Electricians who wire control cabinets and distribution boards press wire-end ferrules onto stranded wire hundreds of times a day. They change wire size constantly. A tool that must be set, or that has a separate place for each size, slows them down and causes wrong crimps. They need one-hand ferrule crimping pliers that press any ferrule from 0.5 to 6 mm² to a square without any setting.

The ferrule may go in from either side of the head. A crimp once begun must be finished before the tool lets go, but a jammed tool must be releasable without taking it apart. Afterwards the handles open by themselves. When the joints wear, a workshop must be able to restore the crimping force without dismantling the tool. It lives in a tool bag, is held in damp hands and is used on dead wires only.

Ferrules follow DIN 46228. The smallest tube is 1.3 mm outside and is solid at about 1.1 mm square. The largest is 3.9 mm outside and is solid at about 3.1 mm square.

| Item | Target or limit |
|---|---|
| Yearly volume | 50,000 |
| Crimp length | 10 mm or more |
| Gap at the square's corners while pressing | 0.3 mm at most |
| Pull-out force, 0.5 / 6 mm² | 20 N / 80 N or more |
| Hand force on 6 mm² | 300 N at most |
| Strength | no lasting bend from a 300 N squeeze |
| Handle opening | 50° at most |
| Release | only in the last 10% of handle travel |
| Length, closed | 200 mm at most |
| Mass | 450 g at most |

---

**One square for every ferrule**

The tool has to take a 3.9 mm tube and still press a 1.3 mm one to 1.1 mm square, with nothing set in between. A pair of dies with a nest for each size fails at once: seven common sizes, averaging 2.3 mm with 2 mm walls between them, make a row some 30 mm long, and the user has to choose. So I need one square that shrinks.

Four jaws can slide or swivel. Sliding jaws need four accurate guideways under full load; a swivelling jaw needs one bore. I take swivelling jaws, on pins 8.75 mm from the crimp's centre. Each jaw's tip is a right-angled wedge: one flank is the die, the other slides along the neighbour's die. Open, the square is 5.4 mm, so the largest tube enters with 1.5 mm to spare. A turn of 24.5° shuts it to about 0.1 mm.

Ribs at 2 mm pitch, 0.55 mm deep, mesh at the corners and grip the tube. Between neighbouring flanks the gap after a turn t is 12.37·cos(t − 12°) − 11.95 mm: 0.15 open, 0.42 halfway, 0.13 shut. The pins stand so that both ends come out nearly alike. I can't take the 0.15 mm away, because cast ribs need it. The middle therefore exceeds the 0.3 mm allowed.

The body of a jaw is 6.15 mm thick, but its tip reaches 12 mm along the ferrule, through star-shaped windows in the cheeks.

**Turning four jaws together**

A ring round the jaws has four pockets that push their tails. Its 15.3° must become 24.5° at the jaws. A gentle ramp first brings the square to 4.4 mm, just above the thickest tube; then a steeper flank turns the jaws 2.4 times as far as the ring. The ring rides on the jaws' own hubs, so it needs no other bearing.

I aim for 1,700 N on each jaw at 6 mm². Its arm about the pin is 8.75 × sin 45° = 6.2 mm. At the ring's lug, 30.9 mm out, that asks for 4 × 1,700 × 6.2 × 2.4 / 30.9 = 3,300 N. The link that drives it also carries the hand's share, so I size it for 3,400 N.

**Getting 3,400 N from a hand**

A plain lever would need a ratio of more than 11 over the whole stroke. A toggle gives little force early, when none is needed, and much at the end. The arms are 12.3 and 21.9 mm, and the knee stops 29° short of straight, where the link's toe meets the ring's lug. With the hand 95 mm from the pivot, the force is 3,400 × 12.3 × sin 29° / 95 = 213 N. The handle travels 45°.

**Where the rest of the stroke goes**

On 6 mm² the jaws stall with the ring at about 10°, and 5.2° at 30.9 mm leaves 2.8 mm of lug travel. With a rigid drive the handles would stop there, and the tool could never release by itself. Something has to give under 3,400 N. A coil spring at 800 MPa, with a mean diameter of five wires, needs 7.4 mm wire and is 44 mm across; it won't go into a handle. A flat lever does. Two 3 mm layers lie between the handle's plates, pinned at the rear, with the link's round end in a seat at the front. I estimate that the seat gives 3.7 mm, still to be tested.

The lever grows toward its front pin, so that the stress stays even. About 35 mm from the seat it is 10.9 mm tall and carries 3,400 × 30.5 = 104,000 N·mm, which makes 104,000 / (6 × 10.9² / 6) = 875 MPa. The base plates are waisted and bend too, to about 900 MPa by estimate. Both are 42CrMo4 at 48 HRC, which yields near 1,340 MPa, and are shot-peened because their edges are sheared.

**No half-finished crimps**

The link carries an arc of six teeth, and a pawl between the handle plates trails over it. Pressed back, the pawl wedges in one of the five roots. It first catches before the jaws touch a 6 mm² tube, and drops off at 60° of the knee's 61°. A small spring centres it at both ends. Its tail can be pushed from between the handles to free a jam. The return spring pulls the ring back with about 5.5 N open and 19 N shut, to fold the knee and open the handles.

**Taking up wear**

The ring's pivot in the moving handle has a cam 0.45 mm off centre, turned by a notched wheel. From the first setting, three notches tighten, by 0.6 mm in all, and two loosen. An M2.5 screw through a notch locks the wheel.

**Making 50,000 a year**

That volume pays for stamping tools, so the tool is a stack. Cheeks and handle plates are 2.5 mm thick. Between them is a gap of 6.3 mm, filled by three 2 mm ring plates, two 3 mm levers, or the 6 mm link and pawl. The 0.3 mm lets unground strip run freely. The ring is layered because its 4.8 mm wide pockets would be narrower than a 6 mm sheet is thick. Pin holes are reamed. Link and pawl are C45, blanked with stock; teeth only 0.5 mm deep are milled afterwards. Ring plates, handle plates and wheel are hardened C45.

The jaws are 42CrMo4, investment cast with their ribs, then drilled, hardened, ground on their faces and honed. Pins and rivets are cold headed, most of them with shoulders that space the plates. The front lever pin carries about 7 kN on two 5 mm sections, or 180 MPa. All steel but the jaws, rivets, lever pins and lock screw is blackened, and the joints are greased against damp.

The grips are moulded in PP, 18.5 mm thick, and snap over barbs on the plates. I buy the DIN 6799 clips, the ISO 7045 M2.5 × 5 screw and its DIN 127 washer.

**Order of assembly**

The jaw rivets, jaw pins, lever pins and spring anchor stand in the lower base plate. The meshed jaws go onto their pins together, then the ring plates, return spring, levers and link. The upper plate closes the stack, and the rivets and lever pins are set. The moving handle is riveted round its pawl and spring, and slides over lug and link. Both pivots go in from below; wheel, clips, washer and screw follow on the upper side. The grips go on last.

**Check against the brief**

- Volume: every process suits 50,000 a year; not costed.
- 0.5 to 6 mm² without setting: met by geometry, 5.4 mm open and 0.1 mm shut.
- Crimp length: met, 12 mm.
- Corner gap: **missed**. It is 0.42 mm halfway, and an estimated 0.50 mm at the worst corner under load. Casting scatter comes on top, so first samples need gauging. Before release the ribs must be metal injection moulded, to mesh with less play, and the jaw pins must move outward, so that the jaws turn less, which makes the head larger and heavier. Closer ribs alone won't do, as 0.50 − 0.15 still leaves 0.35 mm. Neither change is in the model yet: it still has the cast ribs' play and the jaw pins 8.75 mm from the centre.
- Pull-out: to be tested. The ribs form and indent the ferrule, but levers of this size store too little to compact the copper fully. If samples fall short of 20 or 80 N, the levers and base plates must become thicker, which adds force without adding stress, within the hand's 300 N.
- Hand force: met by calculation, 213 N, or about 250 N with friction.
- 300 N squeeze: to be tested. I estimate 900 × 300 / 213 = 1,270 MPa in the waists, which leaves about a twentieth before yield. Their stress must be worked out closely before release, and the waists made taller if it is any higher.
- Handle opening: met, 45°.
- Release: met, in about the last 2%.
- Closed length: met, 21 + 151 = 172 mm.
- Mass: to be checked. It is about 390 g as drawn, but the larger head that the corner gap calls for may use up the 60 g left.
- Either-side entry, jam release and wear adjustment: provided.
- Opening by itself: not shown. Near the open end the spring gives the handle only 5.5 × 23 / 30.9 × 12.3 = 50 N·mm, still to be weighed against friction and the handle's weight.
- Life: open. Each 6 mm² crimp takes levers and waists to about 900 MPa, so their fatigue must be calculated, then proved by cycling.
- Tool bag and damp hands: open. Jaws, rivets and lever pins are bare steel and need a rust protection chosen; the smooth grips need a trial in wet hands.

Two other weak spots remain. A new tool's play takes force off the jaws until the fitter takes it up at the wheel. And the pawl's small nose is highly stressed on the last root, so it needs an endurance test.

design.py (build123d, millimetres) builds the pieces and their assembly, and ends with product, the parts list, where each made piece names the folder of its shop programs. Its other words: bodies: what moves as one, the first standing still; joins: how the copies of a body hold; joints: a tree, each at 0 in the pose drawn; stops: copies that meet at the end of a range; loops: pins that close a linkage; followers: pushed along until they touch; springs: their two ends; order: each copy with the way it comes from, and how far; show: about six seconds of the product at work; stands: false if it is held, hung or bolted down; pushed: stays until it is moved on; yearly: how many are made in a year; spec: the ratings, loads, sizes and flows of such a product.

FILE: design.py
from math import acos, atan2, degrees

from build123d import *


def polar(radius, angle):
    return Vector(radius, 0).rotate(Axis.Z, angle)


def heading(v):
    return degrees(atan2(v.Y, v.X))


# Stack. Plates, jaws, pins and grips are drawn about their mid-plane.
CHEEK_T, RING_T, LEVER_T, RUNNING_T, WHEEL_T, GRIP_T = 2.5, 2, 3, 6, 2, 18.5
STRIP_PLAY, END_PLAY, PLAY, PIN_PLAY = 0.3, 0.15, 0.1, 0.05  # the first lets unground strip run between the plates
GAP = RUNNING_T + STRIP_PLAY
STACK, JAW_T, CHEEK_Z = GAP + 2 * CHEEK_T, GAP - END_PLAY, (GAP + CHEEK_T) / 2
CLIP_Z = STACK / 2 + END_PLAY

# Head and fixed handle: origin in the crimp's centre, x along the fixed handle.
HEAD_ANGLE, HEAD_R, LOBE_R, LUG_R = 45, 21, 8.3, 6.4
PIVOT, SEAT, ANCHOR = polar(30.6, -24.3), Vector(45, 5.5), Vector(35.3, 16.4)
EAR, EAR_HOLE_D, EYE_R, SEAT_R, HORN_R, THRUST = Vector(26.4, 0.2), 2.5, 5.5, 3.3, 1.85, 248
LEVER_PINS = [Vector(101, 16), Vector(141.5, 20.9)]

# Shouldered pins, which space the plates.
JAW_BORE, JAW_PIN_STUD, JAW_PIN_SUNK = 4.5, 4, 0.25
JAW_RIVET_STUD, JAW_RIVET_HEAD = 3.5, (4.4, 0.6)
LEVER_BORE, LEVER_STUD, LEVER_HEAD = 6, 5, (6.2, 0.4)
SHOULDER_D, STUD_D, RIVET_HEAD = 4, 3, (4.3, 0.6)
ANCHOR_PROUD, ANCHOR_D, NECK_D, NECK_W = 0.3, 3.6, 2.9, 1

# Iris: empty, the square shuts to 0.1 mm.
QUARTERS = (0, 90, 180, 270)
SQUARE, CRIMP_L = 5.4, 12  # takes DIN 46228 ferrule tubes of 1.3 to 3.9 mm
CORNER = SQUARE / 2**0.5
RIB_PITCH, RIB_DEPTH, RIB_R = 2, 0.55, 0.4
RIB_PLAY = 0.15  # room for cast ribs, which metal injection moulding would hold closer
STAR_ROOM, STAR_RELIEF_R, STAR_TIP_R = 1, 1.1, 0.45
EJECTOR, EJECTOR_D, EJECTOR_DEPTH = Vector(2.6, -3.8), 1.3, 0.1
JAW_PIN = polar(8.75, -12)  # at half the jaw's turn, so that the ribs have the same play open and shut
JAW_PINS = [JAW_PIN.rotate(Axis.Z, a) for a in QUARTERS]
JAW_RIVETS, JAW_DOWELS = JAW_PINS[::2], JAW_PINS[1::2]
HUB_R, TAIL_R, TAIL_ARM = 4.1, 2.4, polar(8.3, -61)
BORE_AT = polar(0.18, 222)  # the ring's play lies on its unloaded side, so that under the link's thrust all jaws turn alike
# A pocket's ramp leads the jaws up to the thickest ferrule; from there its radial flank turns them 2.4 times as far as the ring.
RING_LEAD, JAW_LEAD, RING_TURN, JAW_TURN = 7.4, 5.5, 15.3, 24.5
TAIL, TAIL_LED, TAIL_SHUT = [(JAW_PIN + TAIL_ARM.rotate(Axis.Z, -jaw)).rotate(Axis.Z, ring)
                             for ring, jaw in ((0, 0), (RING_LEAD, JAW_LEAD), (RING_TURN, JAW_TURN))]

# Moving handle: origin in the wheel's axis, x along the moving handle.
KNEE, KNEE_R, NOSE_R = polar(12.6, 30), 6, 8.4
TAIL_RIVET = Vector(88, -7.8)

# Pivots and adjuster.
PIVOT_D, PIVOT_END, END_R, HEAD_EDGE_R, SPOT_D = 6, 1.5, 0.6, 0.5, 1.2
PIVOT_HEAD_H, PIVOT_FLANGE = 2, 1.25
CAM = polar(0.45, -20)  # the six notches lie between its dead centres: three clockwise tighten by 0.6 mm, two loosen
UPPER_D, CAM_D, LOWER_D, KEY_FLAT = 7, 8, 9, 3
WHEEL_D, NOTCH_D, NOTCH_CIRCLE, NOTCHES, NOTCH_STEP, LOCK_ANGLE = 14.4, 2.8, 7.2, 6, 36, 58
LOCK, KEY_ANGLE = polar(NOTCH_CIRCLE, LOCK_ANGLE), LOCK_ANGLE + NOTCH_STEP / 2
SCREW_D, SCREW_PITCH, SCREW_L, SCREW_HEAD_H = 2.5, 0.45, 5, 2.1  # ISO 7045 M2.5; 2.4 mm engage, so that its tip clears the link
WASHER_D, WASHER_BORE, WASHER_T = 5.1, 2.6, 0.6  # DIN 127, drawn flat and without its split
GROOVE_D, GROOVE_W, CLIP_D, CLIP_T, CLIP_ANGLE = 4, 0.75, 9, 0.7, 35  # DIN 6799 size 4

# Toggle, open and shut, in the head's frame. The handle travels 45 degrees; the knee stops 29 short of straight.
LUG, KNEE_OPEN = [PIVOT + at.rotate(Axis.Z, -HEAD_ANGLE) for at in (CAM, KNEE)]
LUG_SHUT = LUG.rotate(Axis.Z, -RING_TURN)
LINK_L, ARM_L, SPAN = (SEAT - KNEE_OPEN).length, (KNEE - CAM).length, (SEAT - LUG_SHUT).length
KNEE_SHUT = LUG_SHUT + polar(ARM_L, heading(SEAT - LUG_SHUT) - degrees(acos((ARM_L**2 + SPAN**2 - LINK_L**2) / (2 * ARM_L * SPAN))))
SQUEEZE = (SEAT - KNEE_OPEN).get_angle(KNEE_OPEN - LUG) - (SEAT - KNEE_SHUT).get_angle(KNEE_SHUT - LUG_SHUT)

# The link's stops, in its own frame: the ring's lug meets its heel when open, its toe when shut.
LINK_ANGLE, STOP_R = HEAD_ANGLE + heading(SEAT - KNEE_OPEN), 3
HEEL, TOE = [(CAM + polar(LUG_R + STOP_R, side) - KNEE).rotate(Axis.Z, squeeze - LINK_ANGLE) for side, squeeze in ((70, 0), (-22, SQUEEZE))]

# Ratchet. The teeth rise toward the last, which tilts the pawl furthest under the highest load; their holding flanks stand at 55 degrees.
TEETH, TOOTH_STEP, LAST_TOOTH, LAST_R, TOOTH_RISE = 6, 7, -87.5, 15.5, 0.1
TOOTH_DEPTH, ROOT_OFFSET, CREST_R, ROOT_R, NOSE_TIP_R = 0.5, 0.87, 0.2, 0.8, 0.65
PAWL_ANGLE, PAWL_NOSE, PAWL_R, PAWL_EYE, PAWL_HOLE_D, PAWL_TILT = -14, 4.4, 3.5, 7, 2, 40
PAWL, PAWL_ANCHOR = [KNEE + polar(reach, PAWL_ANGLE) for reach in (19.3, 43)]
STEP_R, STEP_DEPTH = 5, 2

# Springs. Their hooks are smaller than their coils, and so bear less stress.
RETURN_D, RETURN_WIRE, PULL = 6, 0.75, (ANCHOR - EAR).normalized()
CLICK_D, CLICK_WIRE, HOOK_D = 4.8, 0.4, 3
RETURN_ENDS = EAR + PULL * 0.45, ANCHOR + PULL * (NECK_D + RETURN_WIRE) / 2
CLICK_ENDS = PAWL + polar(PAWL_EYE + 0.4, PAWL_ANGLE), PAWL_ANCHOR + polar((NECK_D + CLICK_WIRE) / 2, PAWL_ANGLE)

# Outlines run anticlockwise round circles (centre, radius); a negative radius is a hollow, 0 a corner.
BASE_OUTLINE = [
    ((0, 0), HEAD_R), ((25, 4.5), -4.3), ((35.4, 4.8), -1.25), (SEAT, LOBE_R), ((54.6, 1.5), -1.5),  # cheek, throat and lobe
    ((63.5, 3.4), -1), ((65.6, 1.7), 0.6), ((70.2, 2.9), 1.25), ((74.6, 3.4), -2.5),  # barb for the grip
    (LEVER_PINS[1], 5.3), ((130, 37.8), -15), ((106.5, -25.2), 50),  # tail
    ((73.5, 38.7), -20), ((61, 17), 4)]  # flexing waist
LUG_OUTLINE = [((0, 0), HEAD_R), ((13.8, -38.7), -20), ((26.3, -17), 4), (LUG, LUG_R)]
RING_OUTLINE = [*LUG_OUTLINE, ((30.8, 4.9), -10)]
EARED_OUTLINE = [*LUG_OUTLINE, ((28, -4.8), -1.3), (EAR, 3.7), ((22.2, 4), -1.25)]  # ear
POCKET_OUTLINE = [(TAIL + (TAIL - TAIL_LED) / 6, TAIL_R), (TAIL_LED, TAIL_R), (TAIL_SHUT + (TAIL_SHUT - TAIL_LED) * 3, TAIL_R)]
JAW_OUTLINE = [
    ((CORNER, CORNER), 0), ((-0.5, -CORNER), 0), ((CORNER - 1, -2 * CORNER), 0),  # stock for the ribs
    ((5.6, -2 * CORNER - 4), -4), (TAIL, TAIL_R), ((12.85, -5.3), -1.35), (JAW_PIN, HUB_R), ((JAW_PIN.X, CORNER), 0)]
SOCKET = SEAT + polar(PLAY, THRUST)  # its play lies on the unloaded side
HORNS = [SOCKET + polar(5.3, THRUST + a) for a in (-60, 60)]  # a mouth of 5.5 mm keeps the link's end in
LEVER_OUTLINE = [
    (LEVER_PINS[1], 5.3), ((128.5, 36.7), -15), ((105, 3.3), 20), ((56.5, 21.4), -12),  # back, tapered for an even stress
    (SOCKET, 7.1), (HORNS[0], HORN_R), (SOCKET, -SEAT_R - PLAY), (HORNS[1], HORN_R), ((52.8, -0.85), -2),  # seat
    ((98, -52.9), -60), ((105.5, 9.5), 2), ((137, -25.4), -40)]  # edge in the grip's slot
RATCHET = [(Vector(LAST_R - k * TOOTH_RISE + out, on).rotate(Axis.Z, LAST_TOOTH - k * TOOTH_STEP), radius) for k in reversed(range(TEETH))
           for out, on, radius in ((-CREST_R, 0, CREST_R), (ROOT_R - TOOTH_DEPTH, ROOT_OFFSET, -ROOT_R))][:-1]
LINK_BODY = [
    ((7.5, -15.8), -5.5), ((18.2, -3.3), -1.5), ((LINK_L, 0), SEAT_R), ((18.2, 3.3), -1.5),
    (HEEL, STOP_R), ((1.5, 7.5), -2), ((0, 0), EYE_R), ((-8.3, 2.6), -3), (TOE, STOP_R)]
HANDLE_OUTLINE = [
    ((34, 37), -29), (KNEE, KNEE_R), ((0, 0), NOSE_R), ((7.5, -39), -30), ((19, -5.7), 5),
    ((31, -50.7), -40), ((121, -11.3), 3.5), ((47, 7.8), -2), ((43, 6.3), 1.25), ((40.8, 8.1), -1.25)]  # tail and barb
PAWL_BODY = [((0, 0), PAWL_R), ((PAWL_EYE, 0), 2.8), ((6.8, 4.7), -1.7), ((6, 9.3), 2)]  # eye and release tail
PAWL_TIP = [((0, 0), PAWL_R), ((-PAWL_NOSE, 2), -1.3), ((-PAWL_NOSE, 0), NOSE_TIP_R), ((-PAWL_NOSE, -2), -1.3)]

# A grip is what lies inside all its outlines (x, y, corner radius); each outline leaves an edge of its own radius.
FIXED_GRIP = [
    ([(10, -15, 0), (160, -15, 0), (160, 30, 0), (118, 29, 400), (60.5, 23.7, 26), (35, 52, 0), (10, 52, 0)], 7),  # back
    ([(5, -9, 0), (150.5, 15, 2.7), (146, 55, 0), (5, 55, 0)], 2.3),  # inner face and end
    ([(59.2, -8, 0), (159, -8, 0), (159, 40, 0), (53, 40, 0), (38.3, 16, 3.2), (55, 16, 11)], 1.8)]  # mouth
MOVING_GRIP = [
    ([(5, -33.7, 0), (30, -11.5, 22), (47, -16, 25), (85, -15.1, 300), (140, -20.7, 0), (140, 30, 0), (5, 30, 0)], 7),  # back
    ([(0, -35, 0), (125.7, -35, 0), (128.2, -8, 20), (115, 35, 0), (0, 35, 0)], 4.5),  # end
    ([(17.2, -27, 0), (134, -27, 0), (134, -6.7, 0), (15, 13.5, 19)], 2.2)]  # inner face and mouth
GRIP_DRAFT, CORE_ANGLE, CORE_DRAFT, CORE_R, CRUSH_W, CRUSH_GAP = 1, 6, 0.55, 0.9, 1.2, STACK - 0.06
RIVET_ROOM = 0.4  # over the plates at a hollow's far end
# A grip's hollow: outline, where its crush ribs begin, and their direction.
FIXED_HOLLOW = ([(30, -0.7, 0), (147.6, 16.2, 2), (146.8, 26.8, 4), (106, 24.95, 100), (63, 21.2, 3), (55, 26.5, 15), (48, 32, 1), (30, 32, 0)],
                [(62, 7.8), (62, 16.6)], CORE_ANGLE)
MOVING_HOLLOW = ([(10, -16.2, 0), (19, -16.2, 1), (28, -10.7, 10), (124.6, -15.2, 3), (125, -8.4, 3), (10, 12.4, 0)],
                 [(24, -4.2), (60, -1.8)], -CORE_ANGLE)
# A grip's slot: start, direction, length, and the start and length of the notches for the barbs.
FIXED_SLOT = Vector(58, 7), CORE_ANGLE, 78.5, 6.2, 10
MOVING_SLOT = Vector(20, 6.3), -CORE_ANGLE, 40, 21.4, 7
SLOT_W, SLOT_R, RAMP_L = GAP + 0.2, 1.5, 7


def runs(circles):
    """The straight runs of a belt, from each circle to the next."""
    for (a, ra), (b, rb) in zip(circles, circles[1:]):
        a, b = Vector(a), Vector(b)
        out = polar(1, heading(b - a) - degrees(acos((ra - rb) / (b - a).length)))
        yield a + out * ra, b + out * rb


def belt(circles):
    """The face inside a belt that runs round the circles."""
    lines = list(runs(circles + circles[:1]))
    with BuildSketch() as face:
        with BuildLine():
            for (a, b), (c, _) in zip(lines, lines[1:] + lines[:1]):
                Line(a, b)
                if b != c:
                    TangentArc(b, c, tangent=b - a)
        make_face()
    return face.sketch


def rounded(corners):
    """The face inside a polygon of (x, y, radius)."""
    with BuildSketch() as face:
        with BuildLine():
            FilletPolyline([c[:2] for c in corners], radius=[c[2] for c in corners], close=True)
        make_face()
    return face.sketch


def make_base_plate():
    """Cheek and fixed handle. The jaws' ends reach through its star window."""
    edge, flank = CORNER + 2 * PLAY, CORNER + STAR_ROOM
    with BuildPart() as plate:
        extrude(belt(BASE_OUTLINE), CHEEK_T / 2, both=True)
        with BuildSketch() as star:
            Polygon(*[Vector(edge, y - flank).rotate(Axis.Z, a) for a in QUARTERS for y in (-edge, edge)], align=None)
            with PolarLocations(CORNER, len(QUARTERS)):
                Circle(STAR_RELIEF_R)
            fillet(star.vertices(), STAR_TIP_R)
        extrude(amount=CHEEK_T, both=True, mode=Mode.SUBTRACT)
        for places, d in (([ANCHOR], STUD_D), (JAW_RIVETS, JAW_RIVET_STUD), (JAW_DOWELS, JAW_PIN_STUD), (LEVER_PINS, LEVER_STUD)):
            with Locations(*places):
                Hole(d / 2)
    return plate.part


def make_ring_plate(outline=RING_OUTLINE):
    """Its bore rides on the hubs of the jaws. A pocket shuts its jaw by ramp and flank, and opens it by the side across from them."""
    bore, pocket = JAW_PIN.length + HUB_R + END_PLAY, belt(POCKET_OUTLINE)
    with BuildPart() as plate:
        with BuildSketch() as face:
            add(belt(outline))
            with Locations(BORE_AT):
                Circle(bore, mode=Mode.SUBTRACT)
            with PolarLocations(0, len(QUARTERS)):
                add(pocket, mode=Mode.SUBTRACT)
            fillet([v for v in face.vertices() if abs((Vector(v) - BORE_AT).length - bore) < 0.01], 0.5)
        extrude(amount=RING_T / 2, both=True)
        with Locations(LUG):
            Hole(CAM_D / 2)
    return plate.part


def make_middle_ring_plate():
    with BuildPart() as plate:
        add(make_ring_plate(EARED_OUTLINE))
        with Locations(EAR):
            Hole(EAR_HOLE_D / 2)
    return plate.part


def ribbed():
    """The section of a die face: rounded ribs along its left side."""
    ribs = CRIMP_L // RIB_PITCH
    wave = [((RIB_DEPTH - RIB_R, k * RIB_PITCH / 2), -RIB_R) if k % 2 else ((RIB_R, k * RIB_PITCH / 2), RIB_R)
            for k in range(ribs + 1, -ribs - 2, -1)]
    return belt([((0, CRIMP_L), 0), *wave, ((0, -CRIMP_L), 0), ((HEAD_R, -CRIMP_L), 0), ((HEAD_R, CRIMP_L), 0)])


def jaw_casting(thickness):
    """A right-angled wedge: one flank is the die, the other slides in mesh on the neighbour's die."""
    with BuildPart() as jaw:
        extrude(belt(JAW_OUTLINE), CRIMP_L / 2, both=True)
        with Locations(*[(CORNER, 0, side * (thickness + CRIMP_L) / 2) for side in (-1, 1)]):
            Box(HEAD_R, 2 * HEAD_R, CRIMP_L, align=(Align.MIN, Align.CENTER, Align.CENTER), mode=Mode.SUBTRACT)
        for angle, play, mode in ((-45, 0, Mode.INTERSECT), (-135, RIB_PLAY, Mode.SUBTRACT)):
            with BuildSketch(Plane(polar(SQUARE / 2 - play, angle), x_dir=polar(1, angle), z_dir=polar(1, angle - 90))):
                add(ribbed())
            extrude(amount=HEAD_R, both=True, mode=mode)
        with Locations(EJECTOR + (0, 0, CRIMP_L / 2)):
            Hole(EJECTOR_D / 2, EJECTOR_DEPTH)
    return jaw.part


def make_jaw():
    with BuildPart() as jaw:
        add(jaw_casting(JAW_T))
        with Locations(JAW_PIN):
            Hole(JAW_BORE / 2)
    return jaw.part


def make_spring_lever():
    """Holds the link's end. With the play taken up at the wheel, a 6 mm2 ferrule stalls the ribs 3.1 mm apart; levers and waists
    give 3.7 mm at 900 MPa, for 220 N by hand and 1700 N a jaw before friction. A 0.5 mm2 ferrule, at 1.1 mm, gets 460 N a jaw."""
    with BuildPart() as lever:
        extrude(belt(LEVER_OUTLINE), LEVER_T / 2, both=True)
        with Locations(*LEVER_PINS):
            Hole(LEVER_BORE / 2)
    return lever.part


def make_link(ratchet=RATCHET):
    """Origin in the knee, x toward the seat."""
    with BuildPart() as link:
        extrude(belt(LINK_BODY + ratchet), RUNNING_T / 2, both=True)
        Hole(PIVOT_D / 2)
    return link.part


def make_lower_handle_plate(journal=LOWER_D):
    with BuildPart() as plate:
        extrude(belt(HANDLE_OUTLINE), CHEEK_T / 2, both=True)
        for places, d in (([(0, 0)], journal), ([KNEE], PIVOT_D), ([PAWL, PAWL_ANCHOR, TAIL_RIVET], STUD_D)):
            with Locations(*places):
                Hole(d / 2)
    return plate.part


def make_upper_handle_plate():
    with BuildPart() as plate:
        add(make_lower_handle_plate(UPPER_D))
        with Locations(LOCK):
            Hole(SCREW_D / 2)
    return plate.part


def make_pawl(tip=PAWL_TIP):
    """It stands centred at both ends of the stroke; between them it trails over the teeth and wedges against any return."""
    with BuildPart() as pawl:
        extrude(belt(PAWL_BODY + tip), RUNNING_T / 2)
        Hole((SHOULDER_D + PLAY) / 2)
        with Locations((PAWL_EYE, 0)):
            Hole(PAWL_HOLE_D / 2)
        with Locations((PAWL_R + STEP_R, 0, RUNNING_T / 2)):
            Hole(STEP_R, STEP_DEPTH)  # thins the eye for the spring's hook
        mirror(about=Plane.XY)
    return pawl.part


def sleeve(shape):
    """A solid grip, drafted both ways from its mid-plane."""
    with BuildPart() as grip:
        Box(400, 400, GRIP_T / 2, align=(Align.CENTER, Align.CENTER, Align.MIN))
        for corners, radius in shape:
            before, limit = grip.part, extrude(rounded(corners), GRIP_T, taper=GRIP_DRAFT, mode=Mode.PRIVATE)
            add(limit, mode=Mode.INTERSECT)
            fillet([e for e in new_edges(before, limit, combined=grip.part) if e.center().Z > 0.1], radius)
        mirror(about=Plane.XY)
    return grip.part


def hollow(corners, ribs, angle):
    """The drafted inside of a grip. Crush ribs take up the draft and steady the plates; the barbs hold it on."""
    with BuildPart() as core:
        extrude(rounded(corners), STACK)
        far_end = max(c[0] for c in corners), 0, STACK / 2 + RIVET_ROOM
        split(bisect_by=Plane(far_end).rotated((0, CORE_DRAFT, 0)), keep=Keep.BOTTOM)
        fillet(core.faces().sort_by(Axis.Z)[-1].edges(), CORE_R)
        with Locations(*[Location((x, y, CRUSH_GAP / 2), angle) for x, y in ribs]):
            Box(far_end[0], CRUSH_W, STACK, align=(Align.MIN, Align.CENTER, Align.MIN), mode=Mode.SUBTRACT)
        mirror(about=Plane.XY)
    return core.part


def slot(start, angle, length, notch_at, notch_l):
    """Through a grip's inner wall: a slot, notches for the barbs, and ramps that spread the grip over them."""
    with BuildPart() as cut:
        with BuildSketch(Plane(start, x_dir=polar(1, angle), z_dir=polar(1, angle - 90 if angle > 0 else angle + 90))):
            with Locations((-RAMP_L, 0)):
                RectangleRounded(length + RAMP_L, SLOT_W, SLOT_R, align=(Align.MIN, Align.CENTER))
            Polygon((-RAMP_L, -STACK / 2), (0, -STACK / 2), (RAMP_L, 0), (0, STACK / 2), (-RAMP_L, STACK / 2), align=None)
            with Locations((notch_at, 0)):
                Rectangle(notch_l, STACK, align=(Align.MIN, Align.CENTER))
        extrude(amount=length)
    return cut.part


def make_fixed_grip():
    with BuildPart() as grip:
        add(sleeve(FIXED_GRIP))
        add([hollow(*FIXED_HOLLOW), slot(*FIXED_SLOT)], mode=Mode.SUBTRACT)
    return grip.part


def make_moving_grip():
    with BuildPart() as grip:
        add(sleeve(MOVING_GRIP))
        add([hollow(*MOVING_HOLLOW), slot(*MOVING_SLOT)], mode=Mode.SUBTRACT)
    return grip.part


def turned(profile):
    """A round piece from its (radius, z, edge radius) profile, bottom to top."""
    with BuildPart() as piece:
        with BuildSketch(Plane.XZ):
            add(rounded([(0, profile[0][1], 0), *profile, (0, profile[-1][1], 0)]))
        revolve(axis=Axis.Z)
    return piece.part


def shouldered(shoulder, stud, end):
    """The profile of a pin whose shoulders space two plates."""
    half = [(shoulder / 2, GAP / 2, 0), (stud / 2, GAP / 2, 0), *end]
    return [(r, -z, edge) for r, z, edge in half[::-1]] + half


def rivet(shoulder, stud, head_d, head_h):
    """A shouldered pin with both ends set."""
    face = STACK / 2
    return turned(shouldered(shoulder, stud, [(stud / 2, face, 0), (head_d / 2, face, 0), (head_d / 2, face + head_h, head_h - PLAY)]))


def captive(shoulder, stud, proud):
    """The profile of a shouldered pin that slips into both plates."""
    return shouldered(shoulder, stud, [(stud / 2, STACK / 2 + proud, END_R)])


def make_shoulder_rivet():
    return rivet(SHOULDER_D, STUD_D, *RIVET_HEAD)


def make_jaw_rivet():
    return rivet(JAW_BORE - PIN_PLAY, JAW_RIVET_STUD, *JAW_RIVET_HEAD)


def make_lever_pin():
    return rivet(LEVER_BORE - PIN_PLAY, LEVER_STUD, *LEVER_HEAD)


def make_jaw_pin():
    return turned(captive(JAW_BORE - PIN_PLAY, JAW_PIN_STUD - PIN_PLAY, -JAW_PIN_SUNK))


ANCHOR_PROFILE = captive(ANCHOR_D, STUD_D - PLAY, ANCHOR_PROUD)


def make_spring_anchor():
    with BuildPart() as anchor:
        add(turned(ANCHOR_PROFILE))
        add(Pos(Z=-NECK_W / 2) * tube(2 * ANCHOR_D, NECK_D, NECK_W), mode=Mode.SUBTRACT)
    return anchor.part

def pivot(journal, steps, clip_at):
    """A pivot pin: head below, the given steps, and a grooved end above."""
    head, end, groove, top = journal / 2 + PIVOT_FLANGE, (PIVOT_D - PLAY) / 2, GROOVE_D / 2, clip_at + GROOVE_W
    return turned([(head, -STACK / 2 - PIVOT_HEAD_H, HEAD_EDGE_R), (head, -STACK / 2, 0), ((journal - PLAY) / 2, -STACK / 2, 0),
                   *steps, (end, clip_at, 0), (groove, clip_at, 0), (groove, top, 0), (end, top, 0), (end, top + PIVOT_END, END_R)])


def make_knee_pin():
    with BuildPart() as pin:
        add(pivot(PIVOT_D, [], CLIP_Z))
        with Locations(pin.faces().sort_by(Axis.Z)[-1]):
            Cone(0, SPOT_D, SPOT_D, mode=Mode.SUBTRACT)  # centre spot
    return pin.part


KEYED_CAM = CAM.rotate(Axis.Z, -KEY_ANGLE)


def make_eccentric_pin():
    """x toward its one flat, so that the wheel goes on in one phase only."""
    lower, upper, top = (LOWER_D - PLAY) / 2, (UPPER_D - PLAY) / 2, CLIP_Z + WHEEL_T
    with BuildPart() as pin:
        add(pivot(LOWER_D, [(lower, -GAP / 2, 0), (upper, -GAP / 2, 0), (upper, top, 0)], top))
        with BuildSketch(Plane.XY.offset(-GAP / 2)), Locations(KEYED_CAM):
            Circle((CAM_D - PLAY) / 2)
        extrude(amount=GAP - END_PLAY)  # cam
        with Locations((KEY_FLAT, 0, STACK / 2)):
            Box(UPPER_D, UPPER_D, STACK, align=(Align.MIN, Align.CENTER, Align.MIN), mode=Mode.SUBTRACT)
    return pin.part


def make_adjusting_wheel():
    with BuildPart() as wheel:
        with BuildSketch() as rim:
            Circle(WHEEL_D / 2)
            with PolarLocations(NOTCH_CIRCLE, NOTCHES, (1 - NOTCHES) * NOTCH_STEP / 2, NOTCHES * NOTCH_STEP):
                Circle(NOTCH_D / 2, mode=Mode.SUBTRACT)
            fillet(rim.vertices(), 0.4)
        extrude(amount=WHEEL_T / 2, both=True)
        with BuildSketch():
            Circle(UPPER_D / 2)
            split(bisect_by=Plane.YZ.offset(KEY_FLAT + PIN_PLAY), keep=Keep.BOTTOM)
        extrude(amount=WHEEL_T, both=True, mode=Mode.SUBTRACT)
    return wheel.part


def tube(outside, inside, length):
    with BuildPart() as piece:
        with BuildSketch():
            Circle(outside / 2)
            Circle(inside / 2, mode=Mode.SUBTRACT)
        extrude(amount=length)
    return piece.part


def make_lock_washer():
    return tube(WASHER_D, WASHER_BORE, WASHER_T)


def tension_spring(outer, wire, ends):
    """Coils, drawn as a tube, whose ends cone down to two crossed hooks."""
    length, loop = (ends[1] - ends[0]).length, HOOK_D + wire
    with BuildPart() as hook:
        with BuildSketch(Pos(loop / 2, 0, loop / 2)):
            Circle(0.49 * wire)
        revolve(axis=Axis((0, 0, loop / 2), (0, 1, 0)), revolution_arc=180)
        extrude(hook.faces().filter_by(GeomType.PLANE), loop / 2 + wire / 2)
        split(bisect_by=Plane.XY)  # ends at the fitted length, in the wire's centre
    skin = [((loop + wire) / 2, loop), (outer / 2, loop + wire), (outer / 2, length - loop - wire), ((loop + wire) / 2, length - loop)]
    with BuildPart() as spring:
        with BuildSketch(Plane.XZ):
            Polygon(*skin, *[(r - wire, z) for r, z in skin[::-1]], align=None)
        revolve(axis=Axis.Z)
        add([hook.part, Pos(Z=length) * Rot(180, 0, 90) * hook.part])
    return spring.part


def make_return_spring():
    return tension_spring(RETURN_D, RETURN_WIRE, RETURN_ENDS)


def make_pawl_spring():
    return tension_spring(CLICK_D, CLICK_WIRE, CLICK_ENDS)


def make_lock_screw():
    with BuildPart() as screw:
        add(turned([(SCREW_D / 2, -SCREW_L, 0.3), (SCREW_D / 2, 0, 0), (SCREW_D, 0, 0), (SCREW_D, SCREW_HEAD_H, 1.2)]))
        with BuildSketch(Plane.XZ, Plane.YZ):
            Polygon((-1.4, SCREW_HEAD_H), (-0.5, 0.7), (0.5, 0.7), (1.4, SCREW_HEAD_H), align=None)
        extrude(amount=0.3, both=True, mode=Mode.SUBTRACT)
    return screw.part


def make_e_clip():
    with BuildPart() as clip:
        add(tube(CLIP_D, GROOVE_D, CLIP_T))
        with BuildSketch():
            Polygon((0, -1.5), (CLIP_D / 2, -3), (CLIP_D / 2, 3), (0, 1.5), align=None)
            with GridLocations(0, GROOVE_D, 1, 2), Locations((-0.6, 0)):
                Circle(1)
        extrude(amount=CLIP_T, mode=Mode.SUBTRACT)
    return clip.part


def hooked(ends):
    """A spring's place: its first hook stands upright in a plate's hole."""
    return Plane(ends[0], x_dir=(0, 0, -1), z_dir=ends[1] - ends[0]).location


HEAD = Pos(Z=GRIP_T / 2) * Rot(Z=HEAD_ANGLE)
HANDLE = HEAD * Pos(PIVOT) * Rot(Z=-HEAD_ANGLE)

if __name__ == "__main__":
    base, ring, jaw, lever = make_base_plate(), make_ring_plate(), make_jaw(), make_spring_lever()
    anchor, clip = make_spring_anchor(), make_e_clip()
    assembly = Compound(children=[
        *[HEAD * Pos(Z=side * CHEEK_Z) * base for side in (-1, 1)],  # Base plate
        *[HEAD * Pos(Z=side * RING_T) * ring for side in (-1, 1)],  # Ring plate
        HEAD * make_middle_ring_plate(),  # Middle ring plate-1
        *[HEAD * Rot(Z=a) * jaw for a in QUARTERS],  # Jaw
        *[HEAD * Pos(at) * make_jaw_rivet() for at in JAW_RIVETS],  # Jaw rivet
        *[HEAD * Pos(at) * make_jaw_pin() for at in JAW_DOWELS],  # Jaw pin
        HEAD * Pos(ANCHOR) * anchor,  # Spring anchor-1
        HEAD * hooked(RETURN_ENDS) * make_return_spring(),  # Return spring-1
        *[HEAD * Pos(Z=side * LEVER_T / 2) * lever for side in (-1, 1)],  # Spring lever
        *[HEAD * Pos(at) * make_lever_pin() for at in LEVER_PINS],  # Lever pin
        HEAD * make_fixed_grip(),  # Fixed grip-1
        HEAD * Pos(KNEE_OPEN) * Rot(Z=heading(SEAT - KNEE_OPEN)) * make_link(),  # Link-1
        HANDLE * Pos(Z=-CHEEK_Z) * make_lower_handle_plate(),  # Lower handle plate-1
        HANDLE * Pos(Z=CHEEK_Z) * make_upper_handle_plate(),  # Upper handle plate-1
        *[HANDLE * Pos(at) * make_shoulder_rivet() for at in (PAWL, TAIL_RIVET)],  # Shoulder rivet
        HANDLE * Pos(PAWL_ANCHOR) * anchor,  # Spring anchor-2
        HANDLE * Pos(PAWL) * Rot(Z=PAWL_ANGLE) * make_pawl(),  # Pawl-1
        HANDLE * hooked(CLICK_ENDS) * make_pawl_spring(),  # Pawl spring-1
        HANDLE * Pos(KNEE) * make_knee_pin(),  # Knee pin-1
        HANDLE * Rot(Z=KEY_ANGLE) * make_eccentric_pin(),  # Eccentric pin-1
        HANDLE * Pos(Z=(STACK + WHEEL_T) / 2) * Rot(Z=KEY_ANGLE) * make_adjusting_wheel(),  # Adjusting wheel-1
        HANDLE * Pos(KNEE) * Pos(Z=CLIP_Z) * Rot(Z=CLIP_ANGLE) * clip,  # E-clip-1
        HANDLE * Pos(Z=CLIP_Z + WHEEL_T) * Rot(Z=LOCK_ANGLE) * clip,  # E-clip-2
        HANDLE * Pos(LOCK) * Pos(Z=STACK / 2 + WHEEL_T) * make_lock_washer(),  # Lock washer-1
        HANDLE * Pos(LOCK) * Pos(Z=STACK / 2 + WHEEL_T + WASHER_T) * make_lock_screw(),  # Lock screw-1
        HANDLE * make_moving_grip(),  # Moving grip-1
    ])


def spot(frame, at):
    return list((frame * Pos(at)).position)


def joint(name, on, moves, at, kind="hinge", **more):
    return {"name": name, "type": kind, "on": on, "moves": moves, "at": at, "axis": UP, **more}


def put(*copies, way=(0, 0, 1), travel=20):
    return {"put": copies, "from": list(way), "travel": travel}


def made(material, finish, *names, **more):
    return {name: {"folder": name.lower().replace(" ", "_"), "material": material, "finish": finish, **more} for name in names}


UP, BLACK, SCREW_OUT = [0, 0, 1], "blackened steel", 12 * 360
JAWS = {f"jaw {k}": HEAD * Rot(Z=a) for k, a in enumerate(QUARTERS, 1)}
EMPTY = {"give 1": 0, "adjust": 0, "pawl": PAWL_TILT}  # no ferrule in the jaws, wheel locked, pawl tilted over the teeth
HANDLE_RIVETS = ["Shoulder rivet-1", "Shoulder rivet-2"]
STROKE = [(20, 1, 0, 0.5), (31, 1, 0, 0.3), (46, 1, 0.6, 0.4), (SQUEEZE - 1, 1, 1, 0.5), (SQUEEZE, 0, 1, 0.3),
          (44, -1, 0.55, 0.3), (31, -1, 0, 0.2), (3, -1, 0, 0.4), (0, 0, 0, 0.2)]
product = {
    "name": "Self-adjusting square ferrule crimper",
    "yearly": 50000,
    "pieces": {
        **made("alloy steel 42CrMo4", BLACK, "Base plate", "Spring lever"),
        **made("steel C45", BLACK, "Link", "Pawl"),
        **made("steel C45", BLACK, "Ring plate", "Middle ring plate", "Lower handle plate", "Upper handle plate", "Adjusting wheel"),
        **made("alloy steel 42CrMo4", BLACK, "Knee pin", "Eccentric pin", "Jaw pin"),
        **made("alloy steel 42CrMo4", "steel", "Jaw"),
        **made("cold-heading steel C10C", BLACK, "Spring anchor"),
        **made("bolt steel 23MnB4", "steel", "Shoulder rivet", "Jaw rivet", "Lever pin", set=True),
        **made("spring steel", BLACK, "Return spring", "Pawl spring"),
        **made("PP", "#ff8a5c plastic", "Fixed grip", "Moving grip"),
        "E-clip": {"bought": "DIN6799 4", "finish": BLACK},
        "Lock screw": {"bought": "ISO7045 M2.5x5", "finish": "chrome"},
        "Lock washer": {"bought": "spring lock washer DIN 127 B 2.5", "material": "spring steel", "finish": BLACK},
    },
    "bodies": {
        "frame": ["Base plate-1"],
        "ring": ["Ring plate-1", "Ring plate-2", "Middle ring plate-1"],
        **{name: [f"Jaw-{k}"] for k, name in enumerate(JAWS, 1)},
        **{f"lever {k}": [f"Spring lever-{k}"] for k in (1, 2)},
        "link": ["Link-1"],
        "handle": ["Lower handle plate-1", "Upper handle plate-1", *HANDLE_RIVETS, "Spring anchor-2", "Pawl spring-1",
                   "Knee pin-1", "E-clip-1", "Moving grip-1"],
        "pawl": ["Pawl-1"],
        "adjuster": ["Eccentric pin-1", "Adjusting wheel-1", "E-clip-2"],
        "lock screw": ["Lock screw-1", "Lock washer-1"],
    },
    "joins": [
        *[[f"{pin}-{k}", f"Base plate-{n}", "stake"] for pin in ("Jaw rivet", "Lever pin") for k in (1, 2) for n in (1, 2)],
        *[["Fixed grip-1", f"Base plate-{n}", "snap"] for n in (1, 2)],
        *[[copy, f"{side} handle plate-1", how] for side in ("Lower", "Upper")
          for copy, how in (*[(pin, "stake") for pin in HANDLE_RIVETS], ("Moving grip-1", "snap"))],
    ],
    "joints": [
        joint("ring", "frame", "ring", spot(HEAD, (0, 0)), range=[-RING_TURN, 0], after=EMPTY),  # rides on the jaws' hubs
        *[joint(f"give {k}", "frame", f"lever {k}", spot(HEAD, LEVER_PINS[0]), range=[-5, 0], after={"squeeze": SQUEEZE, "adjust": 0},
                flexes=f"Spring lever-{k}", holds_by="load") for k in (1, 2)],  # the base plates' waists bend too
        joint("link", "lever 1", "link", spot(HEAD, SEAT), range=[heading(SEAT - KNEE_SHUT) - heading(SEAT - KNEE_OPEN), 0], after=EMPTY),
        joint("squeeze", "link", "handle", spot(HANDLE, KNEE), range=[0, SQUEEZE], after=EMPTY,
              holds_by=["Pawl-1", "Link-1"]),  # held only from 22 to 60 degrees; elsewhere it springs open
        joint("pawl", "handle", "pawl", spot(HANDLE, PAWL), range=[-PAWL_TILT, PAWL_TILT]),
        *[joint(name, "frame", name, spot(frame, JAW_PIN), range=[-JAW_TURN - 0.5, 0]) for name, frame in JAWS.items()],
        joint("unlock", "handle", "lock screw", spot(HANDLE, LOCK), "screw", pitch=SCREW_PITCH, range=[0, SCREW_OUT], comes_out=True),
        joint("adjust", "handle", "adjuster", spot(HANDLE, (0, 0)), holds_by=["Lock screw-1", "Adjusting wheel-1"],
              after={"unlock": SCREW_OUT, "squeeze": 5, "give 1": 0}),  # the cam itself shifts the handle's open stop
    ],
    "loops": [
        {"between": ["link", "lever 2"], "at": spot(HEAD, SEAT), "axis": UP},
        {"between": ["adjuster", "ring"], "at": spot(HEAD, LUG), "axis": UP},
    ],
    "stops": [{"joint": "squeeze", "at": at, "between": ["Link-1", "Middle ring plate-1"]} for at in (0, SQUEEZE)],
    "followers": [{"joint": name, "between": [f"Jaw-{k}", "Middle ring plate-1"], "pushed": True} for k, name in enumerate(JAWS, 1)],
    "springs": [
        {"copy": "Return spring-1", "from": ["ring", spot(HEAD, RETURN_ENDS[0])], "to": ["frame", spot(HEAD, RETURN_ENDS[1])]},
        {"copy": "Pawl spring-1", "from": ["pawl", spot(HANDLE, CLICK_ENDS[0])], "to": ["handle", spot(HANDLE, CLICK_ENDS[1])]},
    ],
    "order": [
        put("Base plate-1"),
        put(*[f"{pin}-{k}" for pin in ("Jaw rivet", "Jaw pin", "Lever pin") for k in (1, 2)], "Spring anchor-1"),
        {"group": "iris", "steps": [put(f"Jaw-{k}", way=polar(1, HEAD_ANGLE + a)) for k, a in enumerate(QUARTERS, 1)]},
        put("@iris"), put("Ring plate-1"), put("Middle ring plate-1"), put("Ring plate-2"),
        put("Return spring-1"),  # each spring is hooked through its eye, then stretched over its anchor
        put("Spring lever-1"), put("Spring lever-2"), put("Link-1"), put("Base plate-2"),
        {"group": "handle", "steps": [
            put("Lower handle plate-1"), put(*HANDLE_RIVETS, "Spring anchor-2"), put("Pawl-1"), put("Pawl spring-1"),
            put("Upper handle plate-1")]},
        put("@handle", way=(1, 0, 0), travel=50),
        put("Knee pin-1", way=(0, 0, -1)), put("E-clip-1", way=polar(-1, CLIP_ANGLE)),
        put("Eccentric pin-1", way=(0, 0, -1)), put("Adjusting wheel-1"), put("E-clip-2", way=polar(-1, LOCK_ANGLE)),
        put("Lock washer-1"), put("Lock screw-1"),
        put("Fixed grip-1", way=polar(1, HEAD_ANGLE + CORE_ANGLE), travel=120),
        put("Moving grip-1", way=polar(1, -CORE_ANGLE), travel=120),
    ],
    "show": [{"move": {"squeeze": squeeze, "pawl": side * PAWL_TILT, "give 1": share * give, "give 2": share * give, "adjust": 0},
              "seconds": seconds, "steady": True} for give in (0, -3.7) for squeeze, side, share, seconds in STROKE],
    "spec": {"size": [175, None, None], "grams": 390, "loads": [{"joint": "squeeze", "newtons": 300}],
             "work": [{"drive": "squeeze", "by": "hand", "out": "jaw 1", "travel": JAW_TURN, "newtons": 41000}]},  # N mm, all jaws
    "stands": False,
}
